We are a regional education authority and equip the technology rooms of our secondary schools by public tender. We need a desktop robot arm on which pupils learn to program and to see how an arm works.

1. Five powered axes (base turn, shoulder, elbow, wrist tilt, wrist roll) and a powered claw, with the workings in plain sight.
2. 1,000 arms a year, ready built. Our ceiling is 180 euros each, without power supply.
3. It carries 50 g at full reach, for a few seconds at a time and about a tenth of the working time.
4. It grips at 300 mm or more from the axis of the base turn, over at least 160° of turn.
5. The claw takes objects up to 45 mm wide, including round tool handles, between faces that stay close to parallel.
6. Footprint at most 320 × 190 mm. No pose may touch a shelf 500 mm above the bench. Mass at most 1.5 kg, as pupils carry it.
7. It stands free on a smooth bench with its load at full reach. For fast moves there we accept clamping it down.
8. It runs from our 6 V DC bench supplies, which limit at 5 A. Pupils will swap the two wires, and this must do no harm.
9. The controller is on board, has a USB socket and 32 outputs for hobby servos with three-pin plugs at 2.54 mm, so that classes can add projects.
10. The base has room for a further board of 70 × 90 mm.
11. A school technician replaces any motor with hand tools, using spares from the ordinary hobby trade.
12. Use is indoors and dry.

## Design

**What a level arm asks of the shoulder**

The hardest moment is need 3: arm level, 50 g in the claw. Everything else hangs on the motors that bear it.

The outputs in need 9 already speak to hobby servos, and need 11 wants hobby spares. A geared motor with its own encoder and driver would hold position better, but six of them would not leave much of 180 euros. So each axis gets a standard servo, directly on the joint. I take two classes: 1.27 N m stall with metal gears for the first four axes, and 0.49 N m for roll and claw. A third of stall can be held steadily, which is 0.42 N m for the strong ones.

The links are 104 mm from shoulder to elbow, 95 mm to the wrist, 46 mm to the roll horn and 103 mm to the grip: 348 mm in all. My estimate of the moving masses is 65 g at 52 mm, 115 g at 134, 140 g at 212, 120 g at 278 and the load at 348. That is 0.97 N m at the shoulder, and by the same sum 0.51 at the elbow and 0.18 at the wrist. The shoulder works at three quarters of stall. This suits a few seconds, not a lesson.

I look at three other arrangements:

- A 2:1 gear on the shoulder halves the load, but also cuts the servo's 180° to 90°, and adds a shaft and bearings.
- Moving the elbow servo down to the base, with a push rod, takes 55 g away from 114 mm. That saves 0.06 N m and costs a second linkage.
- Longer links go the wrong way: another 52 mm in the upper arm adds 0.22 N m and brings the shoulder to 94% of stall.

So the drive stays direct, and full reach is a short-time pose.

**One joint, used three times**

Shoulder, elbow and wrist tilt share their pieces. The servo lies in a cradle of 2 mm aluminium 5052, bolted by its ears to two bent tabs. A U-bracket straddles it. One leg is screwed to the horn; the other turns on a 3 × 8 × 4 mm flanged ball bearing opposite, so the servo's shaft does not carry the arm alone. Four M3 screws clamp each of these horns with about 500 N apiece. At 7 mm radius and a friction of 0.2 they pass 2.8 N m, twice stall.

Two U-brackets back to back make the upper arm. A third, with an L-bracket, makes the forearm. A second cradle, bolted base to base on the wrist's and turned a quarter turn, holds the roll servo with its axis in the arm's middle plane. It overhangs one forearm leg, so the wrist rises only 25° above straight, and I clock its travel downward.

At 1,000 arms a year there are 4,000 cradles and 3,000 U-brackets. I choose laser and press brake: a change costs a new file, and no dies have to be paid off. Holes that must line up, such as the pivot and the servo's ear holes, are drilled or reamed after bending.

**Keeping the turntable shut**

Set directly on the yaw servo's horn, the arm would put its whole 0.97 N m into a small plastic case. I put an open thrust ball bearing, 80 × 105 × 19 mm, between two 120 mm discs. The servo hangs through the lower disc, and its ears, which reach 38 mm from the shaft, fit inside the lower race's 41 mm radius. Short posts on each disc centre the races.

A thrust bearing only pushes. The 0.79 kg above it, on a ball track of 46 mm radius, holds the table down against 0.36 N m, so the level arm would lift one side. The horn's screws therefore pull the discs together. A shim under the servo's ears is picked so that the horn ends 0.1 mm low; the discs, at about 200 N/mm, then preload the bearing by 20 N. That keeps it shut up to 1.3 N m. The pull stays in the servo's shaft, in place of a second hold-down ring. Whether the servo bears it for long is to be tested; if not, the ring is needed.

25 mm posts carry the lower disc, and leave 0.8 mm between servo and base plate with the 0.5 mm shim.

The plate is 3 mm black acrylic, laser-cut, so far with its edges left as cut. They hold stress that can craze at the bolts, above all where threadlocker or alcohol reaches them, so the plate must be annealed before assembly; that step is still to be added. Its round end is 188 mm across, which puts the nearest tipping edge of the rubber feet 89 mm from the axis. Two steel bars of 43 × 20 × 10 mm are bolted to it under the lower disc, one on each side of the yaw servo: 0.13 kg that helps the arm to stand. The tail carries the controller, with 80 mm of plate free behind it.

**A claw that closes flat**

Jaws on plain pivots would tilt by the time they are 45 mm apart. Here each finger hangs on a crank and a pair of links, all 31 mm long, in a parallelogram. The servo turns one crank and a toothed sector turns the other: module 1.5, 18 teeth to the full circle, 27 mm centres. The fingers are toed in by about 1°, which the play in the pivots uses up as they grip.

At its steady 0.16 N m the servo presses each finger with 0.16 / (2 × 0.031) = 2.6 N. Holding 50 g between two faces at a friction of 0.3 takes 0.8 N.

Frame, cranks, links and fingers are all cut from 3 mm sheet, with their pivots reamed to 3.05 mm. The claw hangs on the roll horn alone, which puts 0.09 N m of bending on that servo's output.

**Leads, building up and repair**

The leads run outside the horn-side legs, tied there, with a loop behind the shoulder for yaw. Three extensions serve wrist and claw. On the board a transistor blocks a reversed servo supply, and each servo has a resettable fuse: 0.9 A for the strong ones, 0.4 A for roll and claw. A plug can still be pushed on the open header the wrong way round; then a 1 kΩ resistor in the pulse line protects the processor.

Assembly goes upward: base plate with posts and steel bars, lower disc with yaw servo, bearing, turntable, upper arm, forearm, wrist, then the claw as a finished unit. Bearings are pressed into loose brackets. To change a joint's servo one unplugs its lead and cuts the ties on it, takes out the pivot screw and four horn screws, lifts the link away and undoes four ear screws.

**Against the brief**

Release waits for the tests, quotes and additions named here, for your answer on the sagging arm, and for a controller program that keeps the limits I set.

- Axes, claw, open workings: met.
- Price: not costed; quotes for 1,000 arms, assembly included, have to be set against the 180 euros before release. Direct hobby servos, a catalogue thrust bearing, laser-cut sheet and the acrylic plate serve it.
- 50 g at full reach: the torque is there, 0.97 of 1.27 N m at a full 6 V. Heating over the stated duty is to be tested. Even empty, the level arm needs 0.80 N m, so programs should park it folded. A pupil's program may not, so the controller itself folds an arm left level for 10 s. A 2.6 A fuse would never trip at a 2.5 A stall, so each fuse is rated near a third of its servo's stall current; its delay is to be tested at full reach, with the load and without.
- Reach and turn: met, 348 mm and 180°.
- Claw: met, 55 mm at the tips, faces within about 1° each.
- Footprint: met, 297 × 188 mm. Height: met, about 425 mm at most.
- Mass: to be checked on the scales. The pieces add up to 1.43 kg, and I allow 0.02 kg for the extension leads and the parts on the board. The first arm is weighed, and the steel bars are then sawn to the length that brings it to 1.45 kg.
- Standing free: met by the sum, and to be tested on the first arm. With 1.50 kg including the load, the feet resist 1.50 × 9.81 × 0.089 = 1.31 N m against 0.97. A round end of 167 mm without the steel bars would give 1.33 × 9.81 × 0.079 = 1.03 N m, which is too thin a margin. Moves at full reach are ramped at 120°/s² at most, or the plate is clamped.
- Supply: holding the load at full reach draws about 3.6 A in proportion to torque, which is met. Several joints starting together are to be tested, as six stalled servos would ask for 12 A. One sudden start at full reach already makes 3.6 + 2.5 = 6.1 A, so the controller ramps every start. At switch-on it cannot know where the arm lies, and wakes the servos one by one, the shoulder last. Swapped wires: the transistor guards the servos; the logic supply has its own pole on the terminal, where a series diode blocks a reversal, and is to be tested.
- Controller: met, two headers of 16 outputs, and USB.
- Room for a board: met, 80 × 106 mm. The seven spare holes will not suit every board.
- Repair: met for five of the six servos, with hand tools and catalogue spares. A new base-turn servo also needs its shim measured and picked again, after the arm and the shoulder servo come off; whether a school manages that is to be tested. Each arm is to come with a set of shims, 0.2 to 0.8 mm in tenths, and a gauge for picking one: a straight steel bar to lay across the upper race, and a 0.1 mm feeler that must just pass between bar and horn while the horn is pulled up by a screw in one of its holes. Only the fitted shim is in the model yet.
- Indoors and dry: met, with aluminium sheet, plated screws and bars, and nothing that needs sealing.

One weakness is outside the list: there is no brake, so the arm sags when the supply is switched off or a fuse trips. This stays open: you have yet to tell me whether it is acceptable in class; if not, the joints that sag, the elbow as well as the shoulder, need brakes or balancing springs.

design.py (build123d, millimetres) builds the pieces and their assembly, and ends with product, the parts list, where each made piece names the folder of its shop programs. Its other words: bodies: what moves as one, the first standing still; joins: how the copies of a body hold; joints: a tree, each at 0 in the pose drawn; loose: taken away before the rest moves; stops: copies that meet at the end of a range; loops: pins that close a linkage; couples: gears, screws, belts and cables; cables: drawn only; order: each copy with the way it comes from, and how far; show: about six seconds of the product at work; prop: only held or worked on; in_place: wound, tied or threaded where it sits; yearly: how many are made in a year; spec: the ratings, loads, sizes and flows of such a product; drives: what moves each axis; tools: tool points with their payload. Part 1 of 2:

FILE: design.py
"""Desktop teaching arm: five servo axes and a geared claw, on a thrust-bearing turntable with its controller."""

import math

from build123d import *


# ---- Sheet and holes
SHEET = 2  # brackets and discs
BEND_R = SHEET
M3 = 3
M3_HOLE = 3.2
M3_FIT = 3.05  # reamed where an M3 screw is a pivot
M3_HEAD_D, M3_HEAD_H = 5.6, 2.4
COLLAR_D, COLLAR_T = 7, 0.6  # flanged screws cover the wide holes of ears and wings
LOW_HEAD_D, LOW_HEAD_H = 6, 1  # wafer-head screws
NUT_AF, NUT_H, THIN_NUT_H, LOCK_NUT_H = 5.5, 2.4, 1.5, 4
TAPPING, TAPPING_HOLE, TAPPING_PILOT, TAPPING_HEAD = 2.5, 2.7, 1.9, 4.8
WASHER_D, WASHER_T = 6, 0.5
PATTERN_R, PATTERN_BORE = 7, 8  # standard servo horn pattern: four holes on a 14 circle

# ---- Standard-size hobby servo; heights are from the underside of its ears
SERVO_L, SERVO_W = 40.4, 20
SERVO_UP, SERVO_DOWN, SERVO_BEVEL = 8.3, 26.7, 2.5
SERVO_SHAFT = 10  # output axis from the middle of the case
SERVO_SEAMS = (-2, -18)
GEAR_COVER_W, GEAR_COVER_L, GEAR_COVER_TOP = 17, 27, 10.5
SERVO_COLLAR_D, SERVO_COLLAR_TOP = 13, 11.6
EAR_SPAN, EAR_T, EAR_HOLE = 54.5, 2.5, 4.4
EAR_PITCH = (49.5, 10)
EYELET_BORE, EYELET_D, EYELET_RIM = 3.1, 6, 0.3  # brass eyelets fill the ears' holes and bear the screws' clamp
CASE_SCREW_PITCH, CASE_SCREW_D, CASE_SCREW_HEAD, CASE_NOTCH = (35.4, 15), 2, 3.6, 1.4
GROMMET_L, GROMMET_W, GROMMET_Z = 2, 5, -22
SPLINE_D, SPLINE_ROOT, SPLINE_TEETH, SPLINE_TOP = 5.9, 5.3, 25, 15.4  # standard 25-tooth spline
HORN_D, HORN_T, HORN_HUB_D = 20, 2.5, 9
HORN_FACE, CLAW_HORN_FACE = 18.5, 19  # aluminium horns, tapped M3, on the five axes; the moulded one on the gripper
HORN_SEAT = 17.3  # the centre screw's head lies below the face

# ---- Base plate
PLATE_T, PLATE_D = 3, 188
TAIL_L, TAIL_W, TAIL_R = 203, 106, 10
WINDOW_APEX, WINDOW_BASE, WINDOW_W, WINDOW_R = 30, 55.5, 46, 3
SPARE_HOLES = [(-189, 47), (-184, 31), (-156, 31), (-141.5, 39), (-141.5, -21), (-141.5, -37), (-189, -37)]  # for a microcontroller board
FOOT_D, FOOT_SOLE, FOOT_H, FOOT_INSET = 10, 8.4, 3, 6  # stick-on rubber feet, as near the edge as they go
RIM_FEET, RIM_FOOT_STEP, TAIL_FEET_X = 9, 30, (-110, -197)
WEIGHT_L, WEIGHT_W, WEIGHT_T, WEIGHT_Y, WEIGHT_PITCH = 43, 20, 10, 23, 26  # a steel bar on each side of the yaw servo, against tipping

# ---- Turntable
DISC_D = 120
POST_CIRCLE_R, RIM_HOLES = 55.5, 8
POST_AF, LONG_POST, SHORT_POST, POST_STUD = 4.7, 25, 8, 6
THRUST_BORE, THRUST_D, THRUST_H = 80, 105, 19  # bearing 51116
THRUST_BALL, THRUST_BALLS, THRUST_WASHER_T = 10.3, 25, 6
CAGE_W, CAGE_FLOOR, CAGE_H, CAGE_T = 12, 8.2, 4.4, 0.6  # pressed cage
DISC_WINDOW_PLAY = 0.5  # round the yaw servo
LEAD_SLOT_L, LEAD_SLOT_W = 8.5, 4.5  # from the end of its case: the flat lead passes at a bend of three wires' radius
SHIM_ENDS, SHIM_W = (-38.5, 21.5), 25  # under its ears
DISC_CUTOUT = (14, 46)  # two lightening windows under the bearing: nearest edge, radius

# ---- Servo cradle: x along the servo, y along its shaft from the back wall, z up from the underside
CRADLE_W, CRADLE_D, CRADLE_H = 58, 37, 25.5
WALL_W, TONGUE_W = 40, 38
WING_FROM, WING_HOLE, WING_HOLE_X, WING_HOLE_Y = 7, 4, 24, (11.5, 21.5)
TAB_W, TAB_H, TAB_FACE = 8, 23.5, 31.5
AXIS_H = 14.5  # servo shaft above the underside
MIDDLE_Y = 24  # the arm's middle plane, from the back wall
REAR_PATTERN_Y = 13
TAB_HOLE = 3.1  # drilled in one jig with the pivot's hole, so that shaft and pivot are in line
STANDOFF_D, STANDOFF_L = 4.2, 3  # self-clinching M3 standoff in the back wall: the pivot's nut and spacer in one
CORNER_R = 2.5

# ---- Long U-bracket and L-bracket
U_SPAN, U_W, U_REACH = 56, 25, 52
U_LEG_HOLES = (20, 36)  # from the pivot
U_WEB_HOLE = 19
U_SMALL_HOLE = 2  # four more on each pattern's circle, for other horns
U_SEAT, SEAT_CHAMFER = 7.99, 0.3  # reamed for the flanged bearing
L_REACH, L_FLANGE, L_FLANGE_PATTERN = 23, 26, 13.5
PIVOT_D, PIVOT_W, PIVOT_FLANGE_D, PIVOT_FLANGE_T, PIVOT_INNER_D = 8, 4, 9.5, 1, 4.6  # bearing F693ZZ

# ---- Claw: x along the roll axis from the horn's face, z = 0 in the middle of the frame plate
CLAW_T = 3
GEAR_X = 26.5
MODULE, TEETH, PRESSURE_ANGLE, BACKLASH = 1.5, 18, 20, 0.15
SECTOR_TEETH, SECTOR_FROM = 8, 50  # teeth on each crank; angle of the idler's first one from its arm
CRANK_L, CRANK_ROOT_W, CRANK_END_R = 31, 10.5, 4.75
LINK_X, LINK_Y = 45, 4.5  # the links' pivots on the frame
LINK_W, LINK_EYE_R = 4, 3.25
FRAME_REAR, FRAME_NOSE, FRAME_NECK, FRAME_CHEEK = 0.5, 49.5, 9.25, 20  # its ends along x; half widths behind and at the gears
FRAME_ARM_W, FRAME_ARM_L, FRAME_SLOT_W, FRAME_SLOT = 17, 39.5, 7, (8, 31)
FRAME_PILOT = HORN_HUB_D + 0.2  # centres the horn's hub, and so sets the gears' distance
FRAME_EYE, FRAME_EYE_X, FRAME_PEEP, FRAME_PEEP_X = 7, 38.5, 3.5, 13
MOUNT_T, MOUNT_W, MOUNT_FOOT, MOUNT_HOLE_X, MOUNT_HOLE_Y = 1.5, 17.5, 11, 6.5, 5
FINGER_TIP_HOLE, FINGER_L = (45.5, -9), 50.5  # from the crank pin; y is outward
FINGER_BACK, FINGER_RECESS, FINGER_KNEE_R = -4.3, -10.2, 3.3
FINGER_NECK, FINGER_BLEND, FINGER_TIP_R = 23, 20, 5.7
FINGER_HEEL = 3.5  # behind the crank pin: it clears the frame with the claw wide open
PAD_FROM, PAD_TEETH, PAD_PITCH, PAD_DEPTH = 41.5, 5, 1.7, 0.6
TOE = 0.2  # a finger's knee lies this far beyond a true parallelogram: gripping takes up the pivots' play, and the pads come parallel
CLAW_POST_D, CLAW_POST = 6, 10
SPACER_D, SPACER_CHAMFER = 6.5, 0.3  # under the idler crank and the upper links
PIVOT_PLAY = 0.1  # the lock nuts are set just free
OPENING = 55
CRANK_PINCH, CRANK_SQUEEZE = 1, -2  # parallel pads meet at the first angle; the servo may drive on to the second, which takes up 0.14 of play at every joint

# ---- Controller
BOARD_X, BOARD_W, BOARD_L, BOARD_T, BOARD_R = -101, 43, 63, 1.6, 3
BOARD_HOLE_PITCH, BOARD_POST = (35, 55), 20
PIN_PITCH, PIN, PIN_HOLE, PIN_OUT, PIN_TAIL = 2.54, 0.64, 1, 6, 3  # 2.54 mm servo header
HEADER_X, HEADER_ROWS = 16.5, 16
PLUG_H, FIRST_PLUG_ROW = 14, 1
CONNECTOR_L, CONNECTOR_W, CONNECTOR_T = 26, 8, 3.4  # behind the upper arm
WIRE, LEAD_STACK = 1.3, 1.4
SLACK_LOOP = 81  # the leads' loop for yaw and shoulder reaches this far to the side
TIE_W, TIE_T = 2.5, 1

# ---- Screwdriver in the claw
DRIVER_X, HANDLE_D, HANDLE_TOP, HANDLE_END, NECK_END, BLADE_END = 89.5, 16.5, 16, -60, -81, -168

UPPER_ANGLE, FORE_ANGLE, HAND_ANGLE, ROLL_ANGLE = 132, 48.5, 6.5, 31.5
ELBOW_UP, WRIST_UP = 60, 25  # each servo's 180 degrees start this far above straight

# ---- Sizes that follow
BEND = BEND_R + SHEET  # a bend's outer radius
PLATE_TOP = FOOT_H + PLATE_T
LOWER_DISC_Z = PLATE_TOP + LONG_POST
DECK_Z = LOWER_DISC_Z + SHEET
TOP_DISC_Z = DECK_Z + THRUST_H
TABLE_Z = TOP_DISC_Z + SHEET
# The shim is picked from 0.2 to 0.8 in tenths, so that the horn, pulled to the end of its float, lies 0.1 below the top of the upper race.
# The horn's screws then spring the two discs (about 200 N/mm) and preload the bearing by 20 N, which keeps it shut up to 1.3 N m
SHIM_T = THRUST_H - HORN_FACE
BOARD_Z = PLATE_TOP + BOARD_POST
EARS_Y = TAB_FACE - MIDDLE_Y
L_END = 2 * SERVO_SHAFT + L_REACH
FORE_OFFSET = AXIS_H + SHEET - L_FLANGE_PATTERN
GEAR_Y = MODULE * TEETH / 2
GEAR_ROOT_R, GEAR_TIP_R = GEAR_Y - 1.25 * MODULE, GEAR_Y + MODULE
SPACER_L = CLAW_T + WASHER_T
CRANK_Z = CLAW_T / 2 + SPACER_L
UNDER_LINK_Z = -1.5 * CLAW_T - WASHER_T
LINK_PIVOT = (LINK_X - GEAR_X, LINK_Y - GEAR_Y)  # from the crank's hub
KNEE = (LINK_PIVOT[0] + TOE, LINK_PIVOT[1])  # the links' pin in a finger
PAD_Y = -GEAR_Y - CRANK_L * math.sin(math.radians(CRANK_PINCH))
PAD_END = PAD_FROM + PAD_TEETH * PAD_PITCH
TIE_Z = U_W / 2 - 1.7 * WIRE  # the leads run along the edge of the far legs

ON_FLOOR = (Align.CENTER, Align.CENTER, Align.MIN)
HANGING = (Align.CENTER, Align.CENTER, Align.MAX)


def polar(radius, degrees):
    return radius * math.cos(math.radians(degrees)), radius * math.sin(math.radians(degrees))


def corners(pitch, x=0):
    return [(x + i * pitch[0] / 2, j * pitch[1] / 2) for i in (-1, 1) for j in (-1, 1)]


def direction(vector):
    return math.degrees(math.atan2(vector.Y, vector.X))


def four_bar(crank):
    """The angles of a finger and of its links at that angle of its crank; outward is positive."""
    pivot, knee = Vector(LINK_PIVOT) - polar(CRANK_L, crank), Vector(KNEE)
    corner = math.degrees(math.acos((pivot.length ** 2 + knee.length ** 2 - CRANK_L ** 2) / (2 * pivot.length * knee.length)))
    return direction(pivot) + corner - direction(knee), direction(Vector(polar(knee.length, direction(pivot) + corner)) - pivot)


def crank_angle(x, y, gap):
    """The crank's angle at which that point of the two fingers stands a gap apart."""
    angle = 0
    for _ in range(12):
        reach = Vector(x, y).rotate(Axis.Z, four_bar(angle)[0])
        angle = math.degrees(math.asin((gap / 2 - GEAR_Y - reach.Y) / CRANK_L))
    return angle


CRANK_SHUT, CRANK_OPEN = crank_angle(PAD_END, PAD_Y, 0), crank_angle(PAD_END, PAD_Y, OPENING)
CRANK_ANGLE = crank_angle(DRIVER_X - GEAR_X - CRANK_L, FINGER_RECESS, HANDLE_D)  # shut on the handle
FINGER_ANGLE, LINK_ANGLE = four_bar(CRANK_ANGLE)

PATTERN = [polar(PATTERN_R, 90 * k) for k in range(4)]
FEET = [polar(PLATE_D / 2 - FOOT_INSET, RIM_FOOT_STEP * (k - RIM_FEET // 2)) for k in range(RIM_FEET)]
FEET += [(x, side * (TAIL_W / 2 - FOOT_INSET)) for x in TAIL_FEET_X for side in (-1, 1)]
POSTS = [polar(POST_CIRCLE_R, 45 + 90 * k) for k in range(4)]
EAR_HOLES = corners(EAR_PITCH, -SERVO_SHAFT)
TAB_HOLES = [(x, AXIS_H + z) for x, z in corners(EAR_PITCH)]
CASE_SCREWS = corners(CASE_SCREW_PITCH, -SERVO_SHAFT)
BOARD_HOLES, BOARD_POSTS = corners(BOARD_HOLE_PITCH), corners(BOARD_HOLE_PITCH, BOARD_X)
WEIGHT_HOLES = corners((WEIGHT_PITCH, 2 * WEIGHT_Y))
CRADLE_BOLTS = [(side * WING_HOLE_X - SERVO_SHAFT, WING_HOLE_Y[0] - MIDDLE_Y) for side in (-1, 1)]
CLAW_POSTS = [(GEAR_X - y, x - GEAR_Y) for x, y in EAR_HOLES]
FRAME_PIVOTS = [(GEAR_X, GEAR_Y), (LINK_X, -LINK_Y), (LINK_X, LINK_Y)]
HEADER_PINS = [(i * PIN_PITCH, (j - (HEADER_ROWS - 1) / 2) * PIN_PITCH) for j in range(HEADER_ROWS) for i in (-1, 0, 1)]


def horn_pattern(bore=PATTERN_BORE, small=None):
    """The holes that every bracket shares with the servo horn."""
    with BuildSketch(mode=Mode.PRIVATE) as holes:
        Circle(bore / 2)
        with Locations(*PATTERN):
            Circle(M3_HOLE / 2)
        if small:
            with PolarLocations(PATTERN_R, 4, 45):
                Circle(small / 2)
    return holes.sketch


def servo_window():
    """Window, lead slot and ear holes for a standard servo"""
    with BuildSketch(mode=Mode.PRIVATE) as window:
        with Locations((-SERVO_SHAFT, 0)):
            RectangleRounded(SERVO_L + DISC_WINDOW_PLAY, SERVO_W + DISC_WINDOW_PLAY, 1)
        with Locations((SERVO_L / 2 - SERVO_SHAFT, 0)):
            RectangleRounded(2 * GROMMET_L + DISC_WINDOW_PLAY, GROMMET_W + DISC_WINDOW_PLAY, 0.4)
            RectangleRounded(2 * LEAD_SLOT_L, LEAD_SLOT_W, 1)
        with Locations(*EAR_HOLES):
            Circle(M3_HOLE / 2)
    return window.sketch


def bent_corner(thickness):
    """Section of a right-angle bend whose outer faces lie on the two axes; inner radius one thickness."""
    with BuildSketch(mode=Mode.PRIVATE) as section:
        with Locations((2 * thickness, 2 * thickness)):
            Circle(2 * thickness)
            Circle(thickness, mode=Mode.SUBTRACT)
        Rectangle(2 * thickness, 2 * thickness, align=Align.MIN, mode=Mode.INTERSECT)
    return section.sketch


HORN_HOLES, BOLT_HOLES, PIVOT_HOLES = horn_pattern(), horn_pattern(M3_HOLE), horn_pattern(STANDOFF_D)
WEB_HOLES, LEG_HOLES = horn_pattern(small=U_SMALL_HOLE), horn_pattern(U_SEAT, U_SMALL_HOLE)
SERVO_WINDOW, BEND_SECTION = servo_window(), bent_corner(SHEET)


# ======== Made pieces

def make_base_plate():
    with BuildSketch() as window:
        Polygon((WINDOW_APEX, 0), (WINDOW_BASE, -WINDOW_W / 2), (WINDOW_BASE, WINDOW_W / 2), align=None)
        fillet(window.vertices(), WINDOW_R)
    with BuildPart() as plate:
        with BuildSketch() as outline:
            Rectangle(TAIL_L, TAIL_W, align=(Align.MAX, Align.CENTER))
            fillet(outline.vertices().group_by(Axis.X)[0], TAIL_R)
            Circle(PLATE_D / 2)
            with PolarLocations(0, 4):
                add(window.sketch, mode=Mode.SUBTRACT)
            with Locations(*POSTS, *BOARD_POSTS, *SPARE_HOLES, *WEIGHT_HOLES):
                Circle(M3_HOLE / 2, mode=Mode.SUBTRACT)
        extrude(amount=PLATE_T)
    return plate.part


def make_steel_weight():
    """Sawn from flat bar; its length is trimmed to the weighed arm."""
    with BuildPart() as weight:
        with BuildSketch():
            Rectangle(WEIGHT_L, WEIGHT_W)
            with Locations((-WEIGHT_PITCH / 2, 0), (WEIGHT_PITCH / 2, 0)):
                Circle(M3_HOLE / 2, mode=Mode.SUBTRACT)
        extrude(amount=WEIGHT_T)
    return weight.part


def make_lower_disc():
    with BuildPart() as disc:
        with BuildSketch():
            Circle(DISC_D / 2)
            with PolarLocations(POST_CIRCLE_R, RIM_HOLES):
                Circle(M3_HOLE / 2, mode=Mode.SUBTRACT)
            add(SERVO_WINDOW, mode=Mode.SUBTRACT)
        extrude(amount=SHEET)
        with BuildSketch() as cutouts:
            Circle(DISC_CUTOUT[1])
            Rectangle(DISC_D, 2 * DISC_CUTOUT[0], mode=Mode.SUBTRACT)
            fillet(cutouts.vertices(), WINDOW_R)
        extrude(amount=SHEET, mode=Mode.SUBTRACT)
    return disc.part


def make_servo_shim():
    with BuildPart() as shim:
        with BuildSketch():
            with Locations((sum(SHIM_ENDS) / 2, 0)):
                RectangleRounded(SHIM_ENDS[1] - SHIM_ENDS[0], SHIM_W, WINDOW_R)
            add(SERVO_WINDOW, mode=Mode.SUBTRACT)
        extrude(amount=SHIM_T)
    return shim.part


def make_top_disc():
    with BuildPart() as disc:
        with BuildSketch():
            Circle(DISC_D / 2)
            add(HORN_HOLES, mode=Mode.SUBTRACT)
            with PolarLocations(POST_CIRCLE_R, RIM_HOLES):
                Circle(M3_HOLE / 2, mode=Mode.SUBTRACT)
            with Locations(*CRADLE_BOLTS):
                Circle(M3_HOLE / 2, mode=Mode.SUBTRACT)
        extrude(amount=SHEET)
    return disc.part


def make_cradle():
    tab_x, tab_bend = (CRADLE_W - TAB_W) / 2, TAB_FACE - BEND
    relief_w = (CRADLE_W - TONGUE_W) / 2 - TAB_W
    with BuildPart() as cradle:
        with BuildSketch() as floor:
            with Locations((0, WING_FROM)):
                Rectangle(CRADLE_W, tab_bend - WING_FROM, align=(Align.CENTER, Align.MIN))
            fillet(floor.vertices().group_by(Axis.Y)[0], CORNER_R)
            with Locations((0, BEND)):
                Rectangle(WALL_W, WING_FROM, align=(Align.CENTER, Align.MIN))
                Rectangle(TONGUE_W, CRADLE_D - BEND, align=(Align.CENTER, Align.MIN))
            fillet(floor.vertices().group_by(Axis.Y)[-1], CORNER_R)
            with Locations(*[(side * (TONGUE_W + relief_w) / 2, tab_bend) for side in (-1, 1)]):
                Circle(relief_w / 2, mode=Mode.SUBTRACT)  # bend reliefs
            with Locations((-SERVO_SHAFT, MIDDLE_Y), (SERVO_SHAFT, MIDDLE_Y), (0, REAR_PATTERN_Y)):
                add(HORN_HOLES, mode=Mode.SUBTRACT)
            with Locations(*[(side * WING_HOLE_X, y) for side in (-1, 1) for y in WING_HOLE_Y]):
                Circle(WING_HOLE / 2, mode=Mode.SUBTRACT)
        extrude(amount=SHEET)
        with BuildSketch(Plane.YZ):
            add(BEND_SECTION)
        extrude(amount=WALL_W / 2, both=True)
        with BuildSketch(Plane.XZ) as wall:
            with Locations((0, BEND)):
                Rectangle(WALL_W, CRADLE_H - BEND, align=(Align.CENTER, Align.MIN))
            fillet(wall.vertices().group_by(Axis.Y)[-1], CORNER_R)
            with Locations((-SERVO_SHAFT, AXIS_H)):
                add(BOLT_HOLES, mode=Mode.SUBTRACT)
            with Locations((SERVO_SHAFT, AXIS_H)):  # the middle hole takes the pivot's standoff
                add(PIVOT_HOLES, mode=Mode.SUBTRACT)
        extrude(amount=-SHEET)
        for side in (-1, 1):  # tabs for the ears of a standard servo
            with BuildSketch(Plane((side * tab_x, TAB_FACE, 0), (0, -1, 0), (-1, 0, 0))):
                add(BEND_SECTION)
            extrude(amount=TAB_W / 2, both=True)
            with BuildSketch(Plane.XZ.offset(-TAB_FACE)) as tab:
                with Locations((side * tab_x, BEND)):
                    Rectangle(TAB_W, TAB_H - BEND, align=(Align.CENTER, Align.MIN))
                fillet(tab.vertices().group_by(Axis.Y)[-1], CORNER_R)
                with Locations(*[at for at in TAB_HOLES if at[0] * side > 0]):
                    Circle(TAB_HOLE / 2, mode=Mode.SUBTRACT)
            extrude(amount=SHEET)
    return cradle.part


def make_long_u():
    with BuildPart() as bracket:
        with BuildSketch():
            Rectangle(U_W, U_SPAN - 2 * BEND)
            add(WEB_HOLES, mode=Mode.SUBTRACT)
            with Locations((0, -U_WEB_HOLE), (0, U_WEB_HOLE)):
                Circle(M3_HOLE / 2, mode=Mode.SUBTRACT)
        extrude(amount=SHEET)
        for side in (-1, 1):
            with BuildSketch(Plane((0, side * U_SPAN / 2, 0), (0, -side, 0), (-side, 0, 0))):
                add(BEND_SECTION)
            extrude(amount=U_W / 2, both=True)
            with BuildSketch(Plane((0, side * U_SPAN / 2, U_REACH), (side, 0, 0), (0, -side, 0))):
                with BuildLine():
                    Polyline((-U_W / 2, 0), (-U_W / 2, BEND - U_REACH), (U_W / 2, BEND - U_REACH), (U_W / 2, 0))
                    ThreePointArc((U_W / 2, 0), (0, U_W / 2), (-U_W / 2, 0))
                make_face()
                add(LEG_HOLES, mode=Mode.SUBTRACT)
                with Locations(*[(0, -along) for along in U_LEG_HOLES]):
                    Circle(M3_HOLE / 2, mode=Mode.SUBTRACT)
            extrude(amount=SHEET)
        seats = bracket.edges().filter_by(GeomType.CIRCLE).filter_by(lambda edge: abs(edge.radius - U_SEAT / 2) < 0.001).sort_by(Axis.Y)
        chamfer([seats[0], seats[-1]], SEAT_CHAMFER)
    return bracket.part


def make_l_bracket():
    with BuildPart() as bracket:
        with BuildSketch():
            with Locations((L_REACH, 0)):
                Circle(U_W / 2)
                Rectangle(L_REACH - BEND, U_W, align=(Align.MAX, Align.CENTER))
                add(BOLT_HOLES, mode=Mode.SUBTRACT)  # a small middle hole, as the elbow's torque bends this section
        extrude(amount=SHEET)
        with BuildSketch(Plane.XZ):
            add(BEND_SECTION)
        extrude(amount=U_W / 2, both=True)
        with BuildSketch(Plane.YZ) as flange:
            with Locations((0, BEND)):
                Rectangle(U_W, L_FLANGE - BEND, align=(Align.CENTER, Align.MIN))
            fillet(flange.vertices().group_by(Axis.Y)[-1], CORNER_R)
            with Locations((0, L_FLANGE_PATTERN)):
                add(HORN_HOLES, mode=Mode.SUBTRACT)
        extrude(amount=SHEET)
    return bracket.part


def make_claw_frame():
    near, far = GEAR_X - FRAME_ARM_W / 2, GEAR_X + FRAME_ARM_W / 2
    end, neck, cheek = -GEAR_Y - FRAME_ARM_L, MOUNT_W / 2, FRAME_CHEEK
    with BuildPart() as frame:
        with BuildSketch() as outline:
            Polygon((FRAME_REAR, -neck), (MOUNT_HOLE_X, -FRAME_NECK), (near, -cheek - 2), (near, end), (far, end), (far, -cheek), (FRAME_NOSE, -neck),
                    (FRAME_NOSE, neck), (far - 3, cheek), (near + 2, cheek), (MOUNT_HOLE_X, FRAME_NECK), (FRAME_REAR, neck), align=None)
            fillet(outline.vertices(), CORNER_R)
            with Locations((GEAR_X, -GEAR_Y)):
                Circle(FRAME_PILOT / 2, mode=Mode.SUBTRACT)
            with Locations((GEAR_X, -GEAR_Y - FRAME_SLOT[0])):  # window over the servo
                RectangleRounded(FRAME_SLOT_W, FRAME_SLOT[1] - FRAME_SLOT[0], 1, align=(Align.CENTER, Align.MAX), mode=Mode.SUBTRACT)
            with Locations(*FRAME_PIVOTS):
                Circle(M3_FIT / 2, mode=Mode.SUBTRACT)
            with Locations((FRAME_EYE_X, 0)):
                Circle(FRAME_EYE / 2, mode=Mode.SUBTRACT)
            with Locations((FRAME_PEEP_X, 0)):
                Circle(FRAME_PEEP / 2, mode=Mode.SUBTRACT)
            with Locations(*CLAW_POSTS, (MOUNT_HOLE_X, -MOUNT_HOLE_Y), (MOUNT_HOLE_X, MOUNT_HOLE_Y)):
                Circle(M3_HOLE / 2, mode=Mode.SUBTRACT)
        extrude(amount=CLAW_T)
    return frame.part


def make_claw_mount():
    """One above and one below the frame plate; z = 0 is the face that lies on the plate."""
    bend, section = 2 * MOUNT_T, bent_corner(MOUNT_T)
    with BuildPart() as mount:
        with BuildSketch() as foot:
            with Locations((bend, 0)):
                Rectangle(MOUNT_FOOT - bend, MOUNT_W, align=(Align.MIN, Align.CENTER))
            fillet(foot.vertices().group_by(Axis.X)[-1], CORNER_R)
            with Locations((MOUNT_HOLE_X, -MOUNT_HOLE_Y), (MOUNT_HOLE_X, MOUNT_HOLE_Y)):
                Circle(M3_HOLE / 2, mode=Mode.SUBTRACT)
        extrude(amount=MOUNT_T)
        with BuildSketch(Plane.XZ):
            add(section)
        extrude(amount=MOUNT_W / 2, both=True)
        with BuildSketch(Plane.YZ):
            with Locations((0, -CLAW_T / 2)):
                Circle(HORN_D / 2)
            with Locations((0, bend)):
                Rectangle(MOUNT_W, HORN_D, align=(Align.CENTER, Align.MIN), mode=Mode.INTERSECT)
            with Locations((0, PATTERN_R - CLAW_T / 2)):
                Circle(M3_HOLE / 2, mode=Mode.SUBTRACT)
        extrude(amount=MOUNT_T)
    return mount.part


def gap_angle(radius):
    """Half the angle of the gap between two involute teeth, at that radius."""
    involute = lambda angle: math.tan(angle) - angle
    pressure = math.radians(PRESSURE_ANGLE)
    roll = math.acos(min(GEAR_Y * math.cos(pressure) / radius, 1))
    return math.degrees(math.pi / (2 * TEETH) + BACKLASH / (4 * GEAR_Y) - involute(pressure) + involute(roll))


def tooth_flank():
    """Three points of the involute beside a gap that lies about the x axis, from the base circle outward."""
    base = GEAR_Y * math.cos(math.radians(PRESSURE_ANGLE))
    return [polar(r, gap_angle(r)) for r in (base, (base + GEAR_TIP_R) / 2, GEAR_TIP_R + 0.2)]


def tooth_gap():
    """The gap between two teeth."""
    flank = tooth_flank()
    other = [(x, -y) for x, y in flank]
    with BuildSketch(mode=Mode.PRIVATE) as gap:
        with BuildLine():
            ThreePointArc(*flank)
            ThreePointArc(other[0], (GEAR_ROOT_R, 0), flank[0])  # a full round root for the cutter
            ThreePointArc(*other)
            Line(flank[-1], other[-1])
        make_face()
    return gap.sketch


def sector_teeth(side):
    """Angles of the teeth from the arm. side: 1 on the idler crank, -1 on the drive crank, whose teeth stand half a pitch further."""
    pitch = 360 / TEETH
    return [-side * (SECTOR_FROM + pitch * k + (pitch / 2 if side < 0 else 0)) for k in range(SECTOR_TEETH)]


def sector_gaps(side):
    teeth = sorted(sector_teeth(side))
    return [angle - 180 / TEETH for angle in teeth] + [teeth[-1] + 180 / TEETH]


def crank_blank(side):
    """Hub, arm and the sector before its teeth are cut."""
    first, last = sector_gaps(side)[0], sector_gaps(side)[-1]
    with BuildSketch(mode=Mode.PRIVATE) as blank:
        with BuildLine():
            ThreePointArc(polar(GEAR_TIP_R, first), polar(GEAR_TIP_R, (first + last) / 2), polar(GEAR_TIP_R, last))
            Polyline(polar(GEAR_TIP_R, last), (0, 0), polar(GEAR_TIP_R, first))
        make_face()
        Circle(GEAR_ROOT_R)
        Polygon((0, -CRANK_ROOT_W / 2), (CRANK_L, -CRANK_END_R), (CRANK_L, CRANK_END_R), (0, CRANK_ROOT_W / 2), align=None)
        with Locations((CRANK_L, 0)):
            Circle(CRANK_END_R)
            Circle(M3_FIT / 2, mode=Mode.SUBTRACT)
        Circle((M3_FIT if side > 0 else PATTERN_BORE) / 2, mode=Mode.SUBTRACT)
        with Locations(*PATTERN[::2]):
            Circle(TAPPING_HOLE / 2, mode=Mode.SUBTRACT)
    return blank.sketch


def crank(side):
    blank, gap = crank_blank(side), tooth_gap()
    with BuildPart() as part:
        with BuildSketch():
            add(blank)
            with Locations(*[Rot(0, 0, angle) for angle in sector_gaps(side)]):
                add(gap, mode=Mode.SUBTRACT)
        extrude(amount=CLAW_T)
        if side < 0:  # the horn's screws lie flush
            with Locations((0, 0, CLAW_T)), Locations(*PATTERN[::2]):
                CounterSinkHole(TAPPING_HOLE / 2, TAPPING_HEAD / 2, counter_sink_angle=90)
    return part.part


def make_drive_crank():
    return crank(-1)


def make_idler_crank():
    return crank(1)


def make_link():
    with BuildPart() as link:
        with BuildSketch():
            Rectangle(CRANK_L, LINK_W, align=(Align.MIN, Align.CENTER))
            with Locations((0, 0), (CRANK_L, 0)):
                Circle(LINK_EYE_R)
                Circle(M3_FIT / 2, mode=Mode.SUBTRACT)
        extrude(amount=CLAW_T)
    return link.part


def make_finger():
    """One of a finger's two plates; the other finger takes the same plates turned over."""
    lean = direction(Vector(KNEE))
    knee_in = Vector(KNEE) + polar(FINGER_KNEE_R, lean - 90)
    knee_out = Vector(KNEE) + polar(FINGER_KNEE_R, -50)
    serration = [(PAD_FROM + PAD_PITCH * k / 2, PAD_Y + PAD_DEPTH * (k % 2)) for k in range(2 * PAD_TEETH + 1)]
    heel_centre = Vector(polar((CRANK_END_R - FINGER_HEEL) / math.cos(math.radians(lean)), lean))
    with BuildPart() as finger:
        with BuildSketch() as outline:
            with BuildLine():
                heel = ThreePointArc(*[heel_centre + polar(CRANK_END_R, lean + turn) for turn in (95, 180, -85)])
                Line(heel @ 1, knee_in)
                ThreePointArc(knee_in, Vector(KNEE) + polar(FINGER_KNEE_R, -90), knee_out)
                Polyline(knee_out, (FINGER_NECK, FINGER_RECESS), (PAD_FROM - 3, FINGER_RECESS), *serration, (FINGER_L, FINGER_TIP_HOLE[1] - 1))
                RadiusArc((FINGER_L, FINGER_TIP_HOLE[1] - 1), (FINGER_TIP_HOLE[0] - 0.5, FINGER_BACK), -FINGER_TIP_R)
                Polyline((FINGER_TIP_HOLE[0] - 0.5, FINGER_BACK), (FINGER_NECK, FINGER_BACK), heel @ 0)
            make_face()
            fillet(outline.vertices().sort_by_distance((FINGER_NECK, FINGER_BACK))[0], FINGER_BLEND)
            with Locations((0, 0), KNEE):
                Circle(M3_FIT / 2, mode=Mode.SUBTRACT)
            with Locations(FINGER_TIP_HOLE):
                Circle(M3_HOLE / 2, mode=Mode.SUBTRACT)
        extrude(amount=CLAW_T)
    return finger.part


def make_pivot_spacer():
    with BuildPart() as spacer:
        Cylinder(SPACER_D / 2, SPACER_L, align=ON_FLOOR)
        chamfer(spacer.edges().filter_by(GeomType.CIRCLE).group_by(Axis.Z)[-1], SPACER_CHAMFER)
        Hole(M3_HOLE / 2)
    return spacer.part


def make_controller():
    with BuildPart() as board:
        with BuildSketch():
            RectangleRounded(BOARD_W, BOARD_L, BOARD_R)
            with Locations(*BOARD_HOLES):
                Circle(M3_HOLE / 2, mode=Mode.SUBTRACT)
            with Locations((-HEADER_X, 0), (HEADER_X, 0)), Locations(*HEADER_PINS):
                Circle(PIN_HOLE / 2, mode=Mode.SUBTRACT)
        extrude(amount=BOARD_T)
    return board.part


# ======== Bought pieces

def cross_recess(top, span):
    with BuildPart(mode=Mode.PRIVATE) as recess:
        with BuildSketch(Plane.XY.offset(top)):
            Rectangle(span, span / 4)
            Rectangle(span / 4, span)
        extrude(amount=-span * 0.45)
    return recess.part


def make_servo_case():
    """Origin on the output axis, at the underside of the ears; the lead leaves at +x."""
    near_end, far_end = SERVO_L / 2 - SERVO_SHAFT, -SERVO_L / 2 - SERVO_SHAFT
    screw = make_pan_screw(CASE_NOTCH, CASE_SCREW_D, CASE_SCREW_HEAD, CASE_NOTCH)
    with BuildPart() as case:
        with Locations((-SERVO_SHAFT, 0, -SERVO_DOWN)):
            Box(SERVO_L, SERVO_W, SERVO_DOWN + SERVO_UP, align=ON_FLOOR)
        chamfer(case.edges().filter_by(Axis.Y).group_by(Axis.Z)[-1].sort_by(Axis.X)[-1], SERVO_BEVEL)
        fillet(case.edges().filter_by(Axis.Z), 1)
        for z in SERVO_SEAMS:  # between lid, middle and floor
            with BuildSketch(Plane.XY.offset(z)), Locations((-SERVO_SHAFT, 0)):
                Rectangle(SERVO_L + 1, SERVO_W + 1)
                RectangleRounded(SERVO_L - 0.4, SERVO_W - 0.4, 0.8, mode=Mode.SUBTRACT)
            extrude(amount=-0.25, mode=Mode.SUBTRACT)
        with BuildSketch():
            with Locations((-SERVO_SHAFT, 0)):
                RectangleRounded(EAR_SPAN, SERVO_W - 1, 1.5)
            with Locations(*EAR_HOLES):
                Circle(EAR_HOLE / 2, mode=Mode.SUBTRACT)
            with Locations(*corners((EAR_SPAN, EAR_PITCH[1]), -SERVO_SHAFT)):
                Rectangle(EAR_HOLE, 2.4, mode=Mode.SUBTRACT)
        extrude(amount=EAR_T)
        with BuildSketch(Plane.XZ):  # ribs on the ears
            Polygon((far_end - 6, EAR_T), (near_end + 6, EAR_T), (near_end, EAR_T + 2), (far_end, EAR_T + 2), align=None)
        extrude(amount=0.7, both=True)
        with BuildSketch(Plane.XZ):  # raised cover over the gears
            Polygon((0, SERVO_UP), (0, GEAR_COVER_TOP), (SERVO_BEVEL - GEAR_COVER_L, GEAR_COVER_TOP), (-GEAR_COVER_L, SERVO_UP), align=None)
        extrude(amount=GEAR_COVER_W / 2, both=True)
        Cylinder(SERVO_W / 2 - 0.8, GEAR_COVER_TOP, align=ON_FLOOR)
        Cylinder(SERVO_COLLAR_D / 2, SERVO_COLLAR_TOP, align=ON_FLOOR)
        with Locations((0, 0, SERVO_COLLAR_TOP)):
            Hole(SPLINE_D / 2 + 0.03, 6)
        with Locations((near_end, 0, GROMMET_Z)):
            Box(2 * GROMMET_L, GROMMET_W, 3)
        with BuildSketch(Plane.XY.offset(-SERVO_DOWN)), Locations(*corners((SERVO_L, SERVO_W), -SERVO_SHAFT)):  # notches for the screws that close it
            RectangleRounded(SERVO_L - CASE_SCREW_PITCH[0] + CASE_SCREW_HEAD + 0.6, SERVO_W - CASE_SCREW_PITCH[1] + CASE_SCREW_HEAD + 0.6, CASE_SCREW_HEAD / 2)
        extrude(amount=CASE_NOTCH, mode=Mode.SUBTRACT)
        with Locations(*[Pos(*at, CASE_NOTCH - SERVO_DOWN) * Rot(180, 0, 0) for at in CASE_SCREWS]):
            add(screw)
    return case.part


def make_eyelet():
    """z = 0 on the underside of the servo's ear."""
    with BuildPart() as eyelet:
        Cylinder(EAR_HOLE / 2, EAR_T, align=ON_FLOOR)
        chamfer(eyelet.edges().group_by(Axis.Z)[0], 0.2)
        with Locations((0, 0, EAR_T)):
            Cylinder(EYELET_D / 2, EYELET_RIM, align=ON_FLOOR)
        Hole(EYELET_BORE / 2)
    return eyelet.part


def spline_section(play=0):
    points = [polar((SPLINE_ROOT if k % 2 else SPLINE_D) / 2 + play, 180 * k / SPLINE_TEETH) for k in range(2 * SPLINE_TEETH)]
    with BuildSketch(mode=Mode.PRIVATE) as section:
        Polygon(*points, align=None)
    return section.sketch


def make_servo_output():
    teeth = spline_section()
    with BuildPart() as output:
        with Locations((0, 0, SERVO_COLLAR_TOP)):
            Cylinder(SPLINE_D / 2, 6, align=HANGING)
        with BuildSketch(Plane.XY.offset(SERVO_COLLAR_TOP)):
            add(teeth)
        extrude(amount=SPLINE_TOP - SERVO_COLLAR_TOP)
        with Locations((0, 0, SPLINE_TOP)):
            Hole(M3 / 2, 6)
    return output.part


def make_horn(face, hole):
    socket, low = spline_section(0.01), SERVO_COLLAR_TOP + 0.5
    with BuildPart() as horn:
        with Locations((0, 0, face)):
            Cylinder(HORN_D / 2, HORN_T, align=HANGING)
            Cylinder(HORN_HUB_D / 2, face - low, align=HANGING)
        chamfer(horn.edges().group_by(Axis.Z)[0], 0.3)
        with Locations((0, 0, face)):
            CounterBoreHole(M3_HOLE / 2, LOW_HEAD_D / 2 + 0.2, face - HORN_SEAT)
            with Locations(*PATTERN):
                Hole(hole / 2)
        with BuildSketch(Plane.XY.offset(low)):  # 25-tooth servo spline
            add(socket)
        extrude(amount=SPLINE_TOP - low, mode=Mode.SUBTRACT)
    return horn.part


def thrust_washer(bore, outside, back, groove):
    with BuildPart() as washer:
        with BuildSketch(Plane.XZ) as section:
            with Locations((bore / 2, back)):
                Rectangle((outside - bore) / 2, THRUST_WASHER_T, align=(Align.MIN, Align.MIN if groove > back else Align.MAX))
            chamfer(section.vertices(), 0.5)
            with Locations(((THRUST_BORE + THRUST_D) / 4, groove)):
                Circle(THRUST_BALL / 2 + 0.2, mode=Mode.SUBTRACT)
        revolve(axis=Axis.Z)
    return washer.part


def make_lower_race():
    return thrust_washer(THRUST_BORE + 2, THRUST_D, 0, THRUST_H / 2 + 0.19)


def make_upper_race():
    return thrust_washer(THRUST_BORE, THRUST_D - 0.2, THRUST_H, THRUST_H / 2 - 0.19)


def make_ball_cage():
    track = (THRUST_BORE + THRUST_D) / 4
    with BuildPart() as cage:
        with BuildSketch(Plane.XZ):  # pressed channel
            with Locations((track, CAGE_FLOOR)):
                Rectangle(CAGE_W, CAGE_H, align=(Align.CENTER, Align.MIN))
            with Locations((track, CAGE_FLOOR + CAGE_T)):
                Rectangle(CAGE_W - 2 * CAGE_T, CAGE_H, align=(Align.CENTER, Align.MIN), mode=Mode.SUBTRACT)
        revolve(axis=Axis.Z)
        with Locations((0, 0, THRUST_H / 2)), PolarLocations(track, THRUST_BALLS):
            Sphere(THRUST_BALL / 2)
    return cage.part


def make_pivot_outer_ring():
    """z = 0 under the flange."""
    with BuildPart() as ring:
        Cylinder(PIVOT_FLANGE_D / 2, PIVOT_FLANGE_T, align=ON_FLOOR)
        Cylinder(PIVOT_D / 2, PIVOT_W - PIVOT_FLANGE_T, align=HANGING)
        chamfer(ring.edges().filter_by(GeomType.CIRCLE).sort_by(Axis.Z)[0], 0.3)
        Hole(PIVOT_INNER_D / 2 + 0.02)
        with Locations((0, 0, PIVOT_FLANGE_T), (0, 0, PIVOT_FLANGE_T - PIVOT_W)):
            Cylinder(PIVOT_D / 2 - 0.6, 0.6, mode=Mode.SUBTRACT)  # the shields lie back
    return ring.part


def make_pivot_inner_ring():
    with BuildPart() as ring:
        with Locations((0, 0, PIVOT_FLANGE_T)):
            Cylinder(PIVOT_INNER_D / 2, PIVOT_W, align=HANGING)
        Hole(M3 / 2)
    return ring.part


def make_standoff():
    """z = 0 on its head, which sinks flush into the sheet."""
    with BuildPart() as standoff:
        Cylinder(STANDOFF_D / 2, STANDOFF_L, align=ON_FLOOR)
        Hole(M3 / 2)
    return standoff.part


def make_washer():
    with BuildPart() as washer:
        Cylinder(WASHER_D / 2, WASHER_T, align=ON_FLOOR)
        Hole(M3_HOLE / 2)
    return washer.part


def make_foot():
    with BuildPart() as foot:
        Cone(FOOT_SOLE / 2, FOOT_D / 2, FOOT_H, align=HANGING)
    return foot.part


def make_pan_screw(length, d=M3, head_d=M3_HEAD_D, head_h=M3_HEAD_H, point=0.35):
    recess = cross_recess(head_h, d)
    with BuildPart() as screw:
        Cylinder(head_d / 2, head_h, align=ON_FLOOR)
        fillet(screw.edges().group_by(Axis.Z)[-1], 0.55 * head_h)
        Cylinder(d / 2, length, align=HANGING)
        chamfer(screw.edges().group_by(Axis.Z)[0], point)
        add(recess, mode=Mode.SUBTRACT)
    return screw.part


def make_flanged_screw(length):
    plain = make_pan_screw(length)
    with BuildPart() as screw:
        add(plain)
        Cylinder(COLLAR_D / 2, COLLAR_T, align=ON_FLOOR)
    return screw.part


def make_wafer_screw(length):
    return make_pan_screw(length, M3, LOW_HEAD_D, LOW_HEAD_H)


def make_flush_screw(length):
    """Countersunk tapping screw; z = 0 on top of its head."""
    recess = cross_recess(0, TAPPING)
    with BuildPart() as screw:
        Cone(TAPPING / 2, TAPPING_HEAD / 2, (TAPPING_HEAD - TAPPING) / 2, align=HANGING)
        Cylinder(TAPPING / 2, length, align=HANGING)
        chamfer(screw.edges().group_by(Axis.Z)[0], 0.9)
        add(recess, mode=Mode.SUBTRACT)
    return screw.part


def hexagon(across, height):
    with BuildPart(mode=Mode.PRIVATE) as bar:
        Cylinder(0.59 * across, height, align=ON_FLOOR)
        chamfer(bar.edges().filter_by(GeomType.CIRCLE), 0.08 * across)
        with BuildSketch():
            RegularPolygon(across / 2, 6, major_radius=False)
        extrude(amount=height, mode=Mode.INTERSECT)
    return bar.part


def make_nut(height=NUT_H, lock=False):
    body = hexagon(NUT_AF, height)
    with BuildPart() as nut:
        add(body)
        if lock:
            with Locations((0, 0, NUT_H)):
                Cone(2.6, 2.2, LOCK_NUT_H - NUT_H, align=ON_FLOOR)
        Hole(M3 / 2)
    return nut.part


def make_post(length, stud=0):
    """Hexagonal brass standoff; a stud points up."""
    body = hexagon(POST_AF, length)
    with BuildPart() as post:
        add(body)
        if stud:
            Cylinder(M3 / 2, length + stud, align=ON_FLOOR)
        Cylinder(M3 / 2, stud or length, align=ON_FLOOR, mode=Mode.SUBTRACT)
    return post.part


def make_claw_post():
    with BuildPart() as post:
        Cylinder(CLAW_POST_D / 2, CLAW_POST, align=ON_FLOOR)
        Hole(M3 / 2)
    return post.part


def make_header_bar():
    with BuildPart() as bar:
        with BuildSketch():
            Rectangle(3 * PIN_PITCH, HEADER_ROWS * PIN_PITCH)
        extrude(amount=PIN_PITCH)
        with BuildSketch(Plane.XY.offset(-PIN_TAIL)), Locations(*HEADER_PINS):
            Rectangle(PIN, PIN)
        extrude(amount=PIN_TAIL + PIN_PITCH + PIN_OUT)
    return bar.part


def make_plug():
    """Three-way servo plug. Its chamfers key it in a socket but not on an open header; turned round, it still has 6 V in the middle, and the channel's resistor guards the processor."""
    with BuildPart() as plug:
        Box(3 * PIN_PITCH, PIN_PITCH - 0.1, PLUG_H, align=ON_FLOOR)
        chamfer(plug.edges().filter_by(Axis.Z).group_by(Axis.Y)[0], 0.6)
        with GridLocations(PIN_PITCH, 0, 3, 1):
            Box(PIN - 0.04, PIN + 0.2, PIN_OUT + 1, align=ON_FLOOR, mode=Mode.SUBTRACT)  # the contacts pinch the pins
    return plug.part


def make_connector():
    """A servo's plug in the socket of its extension lead."""
    with BuildPart() as connector:
        Box(CONNECTOR_L, CONNECTOR_T, CONNECTOR_W)
        chamfer(connector.edges().filter_by(Axis.X), 0.4)
    return connector.part


def make_tie(width, height, head_up=True):
    """A cable tie drawn round a bundle of that section, its head on top or at the side."""
    with BuildPart() as tie:
        with BuildSketch(Plane.YZ):
            RectangleRounded(width + 2 * TIE_T, height + 2 * TIE_T, TIE_T + 0.1)
            RectangleRounded(width, height, 0.1, mode=Mode.SUBTRACT)
        extrude(amount=TIE_W / 2, both=True)
        with Locations(Pos(0, width / 2 - 2, (height + TIE_T) / 2) if head_up else Pos(0, (width + TIE_T) / 2, 0) * Rot(-90, 0, 0)):
            Box(4.7, 5, 3.6, align=ON_FLOOR)
    return tie.part


def make_handle():
    r = HANDLE_D / 2
    with BuildPart() as handle:
        with BuildSketch(Plane.XZ):
            with BuildLine():
                Polyline((0, HANDLE_END), (0, HANDLE_TOP), (r - 0.8, HANDLE_TOP), (r, HANDLE_TOP - 2), (r, -24))
                Spline((r, -24), (r - 1, -42), (r - 0.4, -53), (r - 2.5, HANDLE_END))
                Line((r - 2.5, HANDLE_END), (0, HANDLE_END))
            make_face()
        revolve(axis=Axis.Z)
        with Locations((0, 0, -8)), PolarLocations(r + 1.4, 6):
            Cylinder(2, 36, mode=Mode.SUBTRACT)  # flutes
    return handle.part


def make_handle_cap():
    with BuildPart() as cap:
        with Locations((0, 0, HANDLE_TOP)):
            Cylinder(HANDLE_D / 2 - 1.5, 2.5, align=ON_FLOOR)
        fillet(cap.edges().group_by(Axis.Z)[-1], 1.5)
    return cap.part

def make_handle_neck():
    with BuildPart() as neck:
        with Locations((0, 0, HANDLE_END)):
            Cone(3.8, 4.4, HANDLE_END - NECK_END, align=HANGING)
    return neck.part


def make_blade():
    with BuildPart() as blade:
        with Locations((0, 0, BLADE_END)):
            Cylinder(1.5, NECK_END - BLADE_END, align=ON_FLOOR)
            Cylinder(2.4, 26, align=ON_FLOOR)
    return blade.part


# ======== Where the links stand. At each pitch joint the axis is y, the bearing at -y and the horn at +y.
BASE = Pos(0, 0, FOOT_H)
YAW_SERVO = Pos(0, 0, DECK_Z + SHIM_T)
BOARD = Pos(BOARD_X, 0, BOARD_Z)
SHOULDER = Pos(0, 0, TABLE_Z + AXIS_H)
UPPER = SHOULDER * Rot(0, -UPPER_ANGLE, 0)
FORE = UPPER * Pos(2 * U_REACH, 0, 0) * Rot(0, UPPER_ANGLE - FORE_ANGLE, 0)
FORE_END = FORE * Pos(L_END + U_REACH, 0, FORE_OFFSET)
HAND = FORE_END * Rot(0, FORE_ANGLE - HAND_ANGLE, 0)
ELBOW, WRIST = FORE * Rot(0, 180, 0), HAND * Rot(0, 180, 0)
ROLL = HAND * Pos(2 * SERVO_SHAFT, 0, 2 * AXIS_H) * Rot(0, 0, -90)
CLAW = HAND * Pos(2 * SERVO_SHAFT + EARS_Y + HORN_FACE, 0, 2 * AXIS_H) * Rot(ROLL_ANGLE, 0, 0)
DRIVER = CLAW * Pos(DRIVER_X, 0, 0)

PITCH_JOINTS = [SHOULDER, ELBOW, WRIST]
LEG_ENDS = [UPPER, UPPER * Pos(2 * U_REACH, 0, 0), FORE_END]
IN_CRADLE = Pos(0, EARS_Y, 0) * Rot(-90, 0, 0)
STRONG_SERVOS = [YAW_SERVO, *[joint * IN_CRADLE for joint in PITCH_JOINTS]]
LIGHT_SERVOS = [ROLL * IN_CRADLE * Rot(0, 0, 180), CLAW * Pos(GEAR_X, -GEAR_Y, CRANK_Z - CLAW_HORN_FACE) * Rot(0, 0, 90)]
SERVOS = STRONG_SERVOS + LIGHT_SERVOS

SIDES = (-1, 1)  # the driven finger, then the other
CRANKS = [CLAW * Pos(GEAR_X, side * GEAR_Y, 0) * Rot(0, 0, side * CRANK_ANGLE) for side in SIDES]
LINKS = [CLAW * Pos(LINK_X, side * LINK_Y, 0) * Rot(0, 0, side * LINK_ANGLE) for side in SIDES]
FINGERS = [place * Pos(CRANK_L, 0, 0) * Rot(0, 0, side * (FINGER_ANGLE - CRANK_ANGLE)) for place, side in zip(CRANKS, SIDES)]
KNEES = [place * Pos(CRANK_L, 0, 0) for place in LINKS]
TIPS = [place * Pos(FINGER_TIP_HOLE[0], side * FINGER_TIP_HOLE[1], 0) for place, side in zip(FINGERS, SIDES)]

OUTPUTS = [YAW_SERVO, *[end * IN_CRADLE for end in LEG_ENDS], CLAW * Pos(-HORN_FACE, 0, 0) * Rot(0, 90, 0), CRANKS[0] * Pos(0, 0, CRANK_Z - CLAW_HORN_FACE)]
EAR_BOLTS = [servo * Pos(*hole) for servo in SERVOS[:5] for hole in EAR_HOLES]
WEBS = [UPPER * Pos(U_REACH, 0, 0) * Rot(0, 90, 0), FORE * Pos(L_END, 0, FORE_OFFSET) * Rot(0, -90, 0)]
WEB_BOLTS = [web * Pos(*hole) for web in WEBS for hole in PATTERN]
FLOOR_BOLTS = [FORE * Pos(2 * SERVO_SHAFT, 0, AXIS_H) * Pos(*hole) for hole in PATTERN[1::2]]
FLOOR_BOLTS += [HAND * Pos(2 * SERVO_SHAFT, 0, AXIS_H) * Pos(*hole) for hole in PATTERN]
PIVOTS = [joint * Rot(90, 0, 0) for joint in PITCH_JOINTS]  # z points out through the bearing
PLUGS = [BOARD * Pos(HEADER_X, HEADER_PINS[3 * (FIRST_PLUG_ROW + k)][1], BOARD_T + PIN_PITCH) for k in range(6)]
CONNECTORS = [LEG_ENDS[1] * Pos(-U_LEG_HOLES[1], U_SPAN / 2 + (k + 0.5) * CONNECTOR_T, (U_W - CONNECTOR_W) / 2) for k in range(3)]

LEG_TIE = (SHEET + 4 * LEAD_STACK + 0.2, (U_W - TIE_T) / 2)  # round a leg's edge and four leads
CONNECTOR_TIE = (SHEET + 3 * CONNECTOR_T + 0.2, LEG_TIE[1])
BUNDLE_TIE = (5 * LEAD_STACK + 0.4, 3 * WIRE + 0.4)
BUNDLE_TIES = [BASE * Pos(-50, 35, 58), BASE * Pos(-83, 12, 58) * Rot(0, 0, 60)]


def up(z):
    return Pos(0, 0, z)


def down(z):
    """At that height, turned over."""
    return Pos(0, 0, z) * Rot(180, 0, 0)


def through_leg(leg, along, tie):
    return leg * Pos(along, U_SPAN / 2 - SHEET + tie[0] / 2, (U_W - tie[1]) / 2)


if __name__ == "__main__":
    cradle, long_u, mount, link, finger, spacer = make_cradle(), make_long_u(), make_claw_mount(), make_link(), make_finger(), make_pivot_spacer()
    weight = make_steel_weight()
    case, output, horn, eyelet = make_servo_case(), make_servo_output(), make_horn(HORN_FACE, M3), make_eyelet()
    screw, wafer_screw = {length: make_pan_screw(length) for length in (6, 8, 10, 16, 20)}, {length: make_wafer_screw(length) for length in (6, 8, 16)}
    flush_screw, flanged_screw = make_flush_screw(6), make_flanged_screw(8)
    nut, lock_nut, thin_nut, standoff, nylon_washer, foot = make_nut(), make_nut(lock=True), make_nut(THIN_NUT_H), make_standoff(), make_washer(), make_foot()
    long_post, short_post, board_post, claw_post = make_post(LONG_POST, POST_STUD), make_post(SHORT_POST), make_post(BOARD_POST), make_claw_post()
    outer_ring, inner_ring = make_pivot_outer_ring(), make_pivot_inner_ring()
    header, plug, connector, bundle_tie = make_header_bar(), make_plug(), make_connector(), make_tie(*BUNDLE_TIE)
    half, crank_top = CLAW_T / 2, CRANK_Z + CLAW_T

    assembly = Compound(children=[
        BASE * make_base_plate(),  # Base plate-1
        *[BASE * Pos(*at) * foot for at in FEET],  # Foot
        *[Pos(*at, PLATE_TOP) * long_post for at in POSTS],  # Long post
        *[Pos(*at, PLATE_TOP) * board_post for at in BOARD_POSTS],  # Board post
        *[Pos(*at) * down(FOOT_H) * wafer_screw[8] for at in POSTS + BOARD_POSTS],  # Base screw
        *[Pos(0, side * WEIGHT_Y, PLATE_TOP) * weight for side in SIDES],  # Steel weight
        *[Pos(*at) * down(FOOT_H) * wafer_screw[16] for at in WEIGHT_HOLES],  # Weight screw
        *[Pos(*at, PLATE_TOP + WEIGHT_T) * nut for at in WEIGHT_HOLES],  # Weight nut
        up(LOWER_DISC_Z) * make_lower_disc(),  # Lower disc-1
        up(DECK_Z) * make_servo_shim(),  # Servo shim-1
        *[Pos(*at, z) * short_post for z in (DECK_Z, TOP_DISC_Z - SHORT_POST) for at in POSTS],  # Short post
        up(DECK_Z) * make_lower_race(),  # Lower race-1
        up(DECK_Z) * make_ball_cage(),  # Ball cage-1
        up(DECK_Z) * make_upper_race(),  # Upper race-1
        up(TOP_DISC_Z) * make_top_disc(),  # Top disc-1
        *[Pos(*at, TABLE_Z) * screw[6] for at in POSTS],  # Rim screw

        *[place * case for place in STRONG_SERVOS],  # Strong servo
        *[place * output for place in OUTPUTS[:4]],  # Strong output
        *[place * case for place in LIGHT_SERVOS],  # Light servo
        *[place * output for place in OUTPUTS[4:]],  # Light output
        *[place * horn for place in OUTPUTS[:5]],  # Horn
        OUTPUTS[5] * make_horn(CLAW_HORN_FACE, TAPPING_PILOT),  # Claw horn-1
        *[place * up(HORN_SEAT) * wafer_screw[6] for place in OUTPUTS],  # Centre screw
        *[place * eyelet for place in EAR_BOLTS],  # Eyelet
        *[place * up(EAR_T + EYELET_RIM) * flanged_screw for place in EAR_BOLTS],  # Ear screw
        *[place * down(-SHIM_T - SHEET) * nut for place in EAR_BOLTS[:4]],  # Ear nut
        *[place * down(-SHEET) * nut for place in EAR_BOLTS[4:]],  # Ear nut
        *[OUTPUTS[0] * Pos(*at, HORN_FACE + 2 * SHEET) * wafer_screw[8] for at in PATTERN],  # Yaw horn screw
        *[place * Pos(*at, HORN_FACE + SHEET) * screw[6] for place in OUTPUTS[1:4] for at in PATTERN],  # Horn screw
        *[OUTPUTS[4] * Pos(*at, HORN_FACE + MOUNT_T) * screw[6] for at in PATTERN[::2]],  # Horn screw
        *[OUTPUTS[5] * Pos(*at, CLAW_HORN_FACE + CLAW_T) * flush_screw for at in PATTERN[::2]],  # Crank screw

        *[joint * Pos(-SERVO_SHAFT, -MIDDLE_Y, -AXIS_H) * cradle for joint in PITCH_JOINTS],  # Cradle
        ROLL * Pos(SERVO_SHAFT, -MIDDLE_Y, -AXIS_H) * cradle,  # Cradle-4
        *[UPPER * Pos(U_REACH, 0, 0) * Rot(0, 90 * side, 0) * long_u for side in (-1, 1)],  # Long U
        FORE * Pos(L_END, 0, FORE_OFFSET) * Rot(0, 90, 0) * long_u,  # Long U-3
        FORE * Pos(L_END, 0, AXIS_H + SHEET) * Rot(0, 180, 0) * make_l_bracket(),  # L bracket-1
        *[place * up(SHEET) * wafer_screw[8] for place in WEB_BOLTS],  # Web screw
        *[place * down(-SHEET) * nut for place in WEB_BOLTS],  # Web nut
        *[Pos(*at, TABLE_Z + SHEET) * flanged_screw for at in CRADLE_BOLTS],  # Cradle screw
        *[Pos(*at) * down(TOP_DISC_Z) * nut for at in CRADLE_BOLTS],  # Cradle nut
        *[place * up(SHEET) * screw[6] for place in FLOOR_BOLTS],  # Floor screw
        *[place * down(-SHEET) * thin_nut for place in FLOOR_BOLTS],  # Floor nut
        *[place * up(U_SPAN / 2) * outer_ring for place in PIVOTS],  # Pivot outer ring
        *[place * up(U_SPAN / 2) * inner_ring for place in PIVOTS],  # Pivot inner ring
        *[place * up(MIDDLE_Y - SHEET) * standoff for place in PIVOTS],  # Pivot standoff
        *[place * up(U_SPAN / 2 + PIVOT_FLANGE_T) * screw[8] for place in PIVOTS],  # Pivot screw

        CLAW * up(-half) * make_claw_frame(),  # Claw frame-1
        *[CLAW * place * mount for place in (up(half), down(-half))],  # Claw mount
        *[CLAW * Pos(MOUNT_HOLE_X, side * MOUNT_HOLE_Y, half + MOUNT_T) * screw[10] for side in SIDES],  # Mount screw
        *[CLAW * Pos(MOUNT_HOLE_X, side * MOUNT_HOLE_Y) * down(-half - MOUNT_T) * nut for side in SIDES],  # Mount nut
        *[CLAW * Pos(*at, -half - CLAW_POST) * claw_post for at in CLAW_POSTS],  # Claw post
        *[CLAW * Pos(*at, half) * screw[6] for at in CLAW_POSTS],  # Post screw
        *[CLAW * Pos(*at) * down(CRANK_Z - CLAW_HORN_FACE) * flanged_screw for at in CLAW_POSTS],  # Claw servo screw
        CRANKS[0] * up(CRANK_Z) * make_drive_crank(),  # Drive crank-1
        CRANKS[1] * up(CRANK_Z) * make_idler_crank(),  # Idler crank-1
        *[place * up(z) * link for place in LINKS for z in (UNDER_LINK_Z, CRANK_Z)],  # Link
        *[FINGERS[0] * down(z) * finger for z in (half, half + CLAW_T)],  # Finger
        *[FINGERS[1] * up(z) * finger for z in (-half, half)],  # Finger
        *[place * up(half) * spacer for place in (*LINKS, CRANKS[1])],  # Pivot spacer
        *[place * up(CRANK_Z - WASHER_T) * nylon_washer for place in FINGERS + KNEES],  # Nylon washer
        *[place * up(-half - WASHER_T) * nylon_washer for place in KNEES + LINKS],  # Nylon washer
        *[place * up(crank_top + PIVOT_PLAY) * screw[16] for place in (*FINGERS, CRANKS[1])],  # Crank pin
        *[place * down(-half) * lock_nut for place in (*FINGERS, CRANKS[1])],  # Lock nut
        *[place * up(crank_top + PIVOT_PLAY) * screw[20] for place in KNEES + LINKS],  # Link pin
        *[place * down(UNDER_LINK_Z - PIVOT_PLAY) * lock_nut for place in KNEES + LINKS],  # Lock nut
        *[place * up(half + CLAW_T) * screw[10] for place in TIPS],  # Tip screw
        *[place * down(-half) * nut for place in TIPS],  # Tip nut

        BOARD * make_controller(),  # Controller-1
        *[BOARD * Pos(*at, BOARD_T) * screw[6] for at in BOARD_HOLES],  # Board screw
        *[BOARD * Pos(side * HEADER_X, 0, BOARD_T) * header for side in (1, -1)],  # Servo header
        *[place * plug for place in PLUGS],  # Plug
        *[place * connector for place in CONNECTORS],  # Extension connector
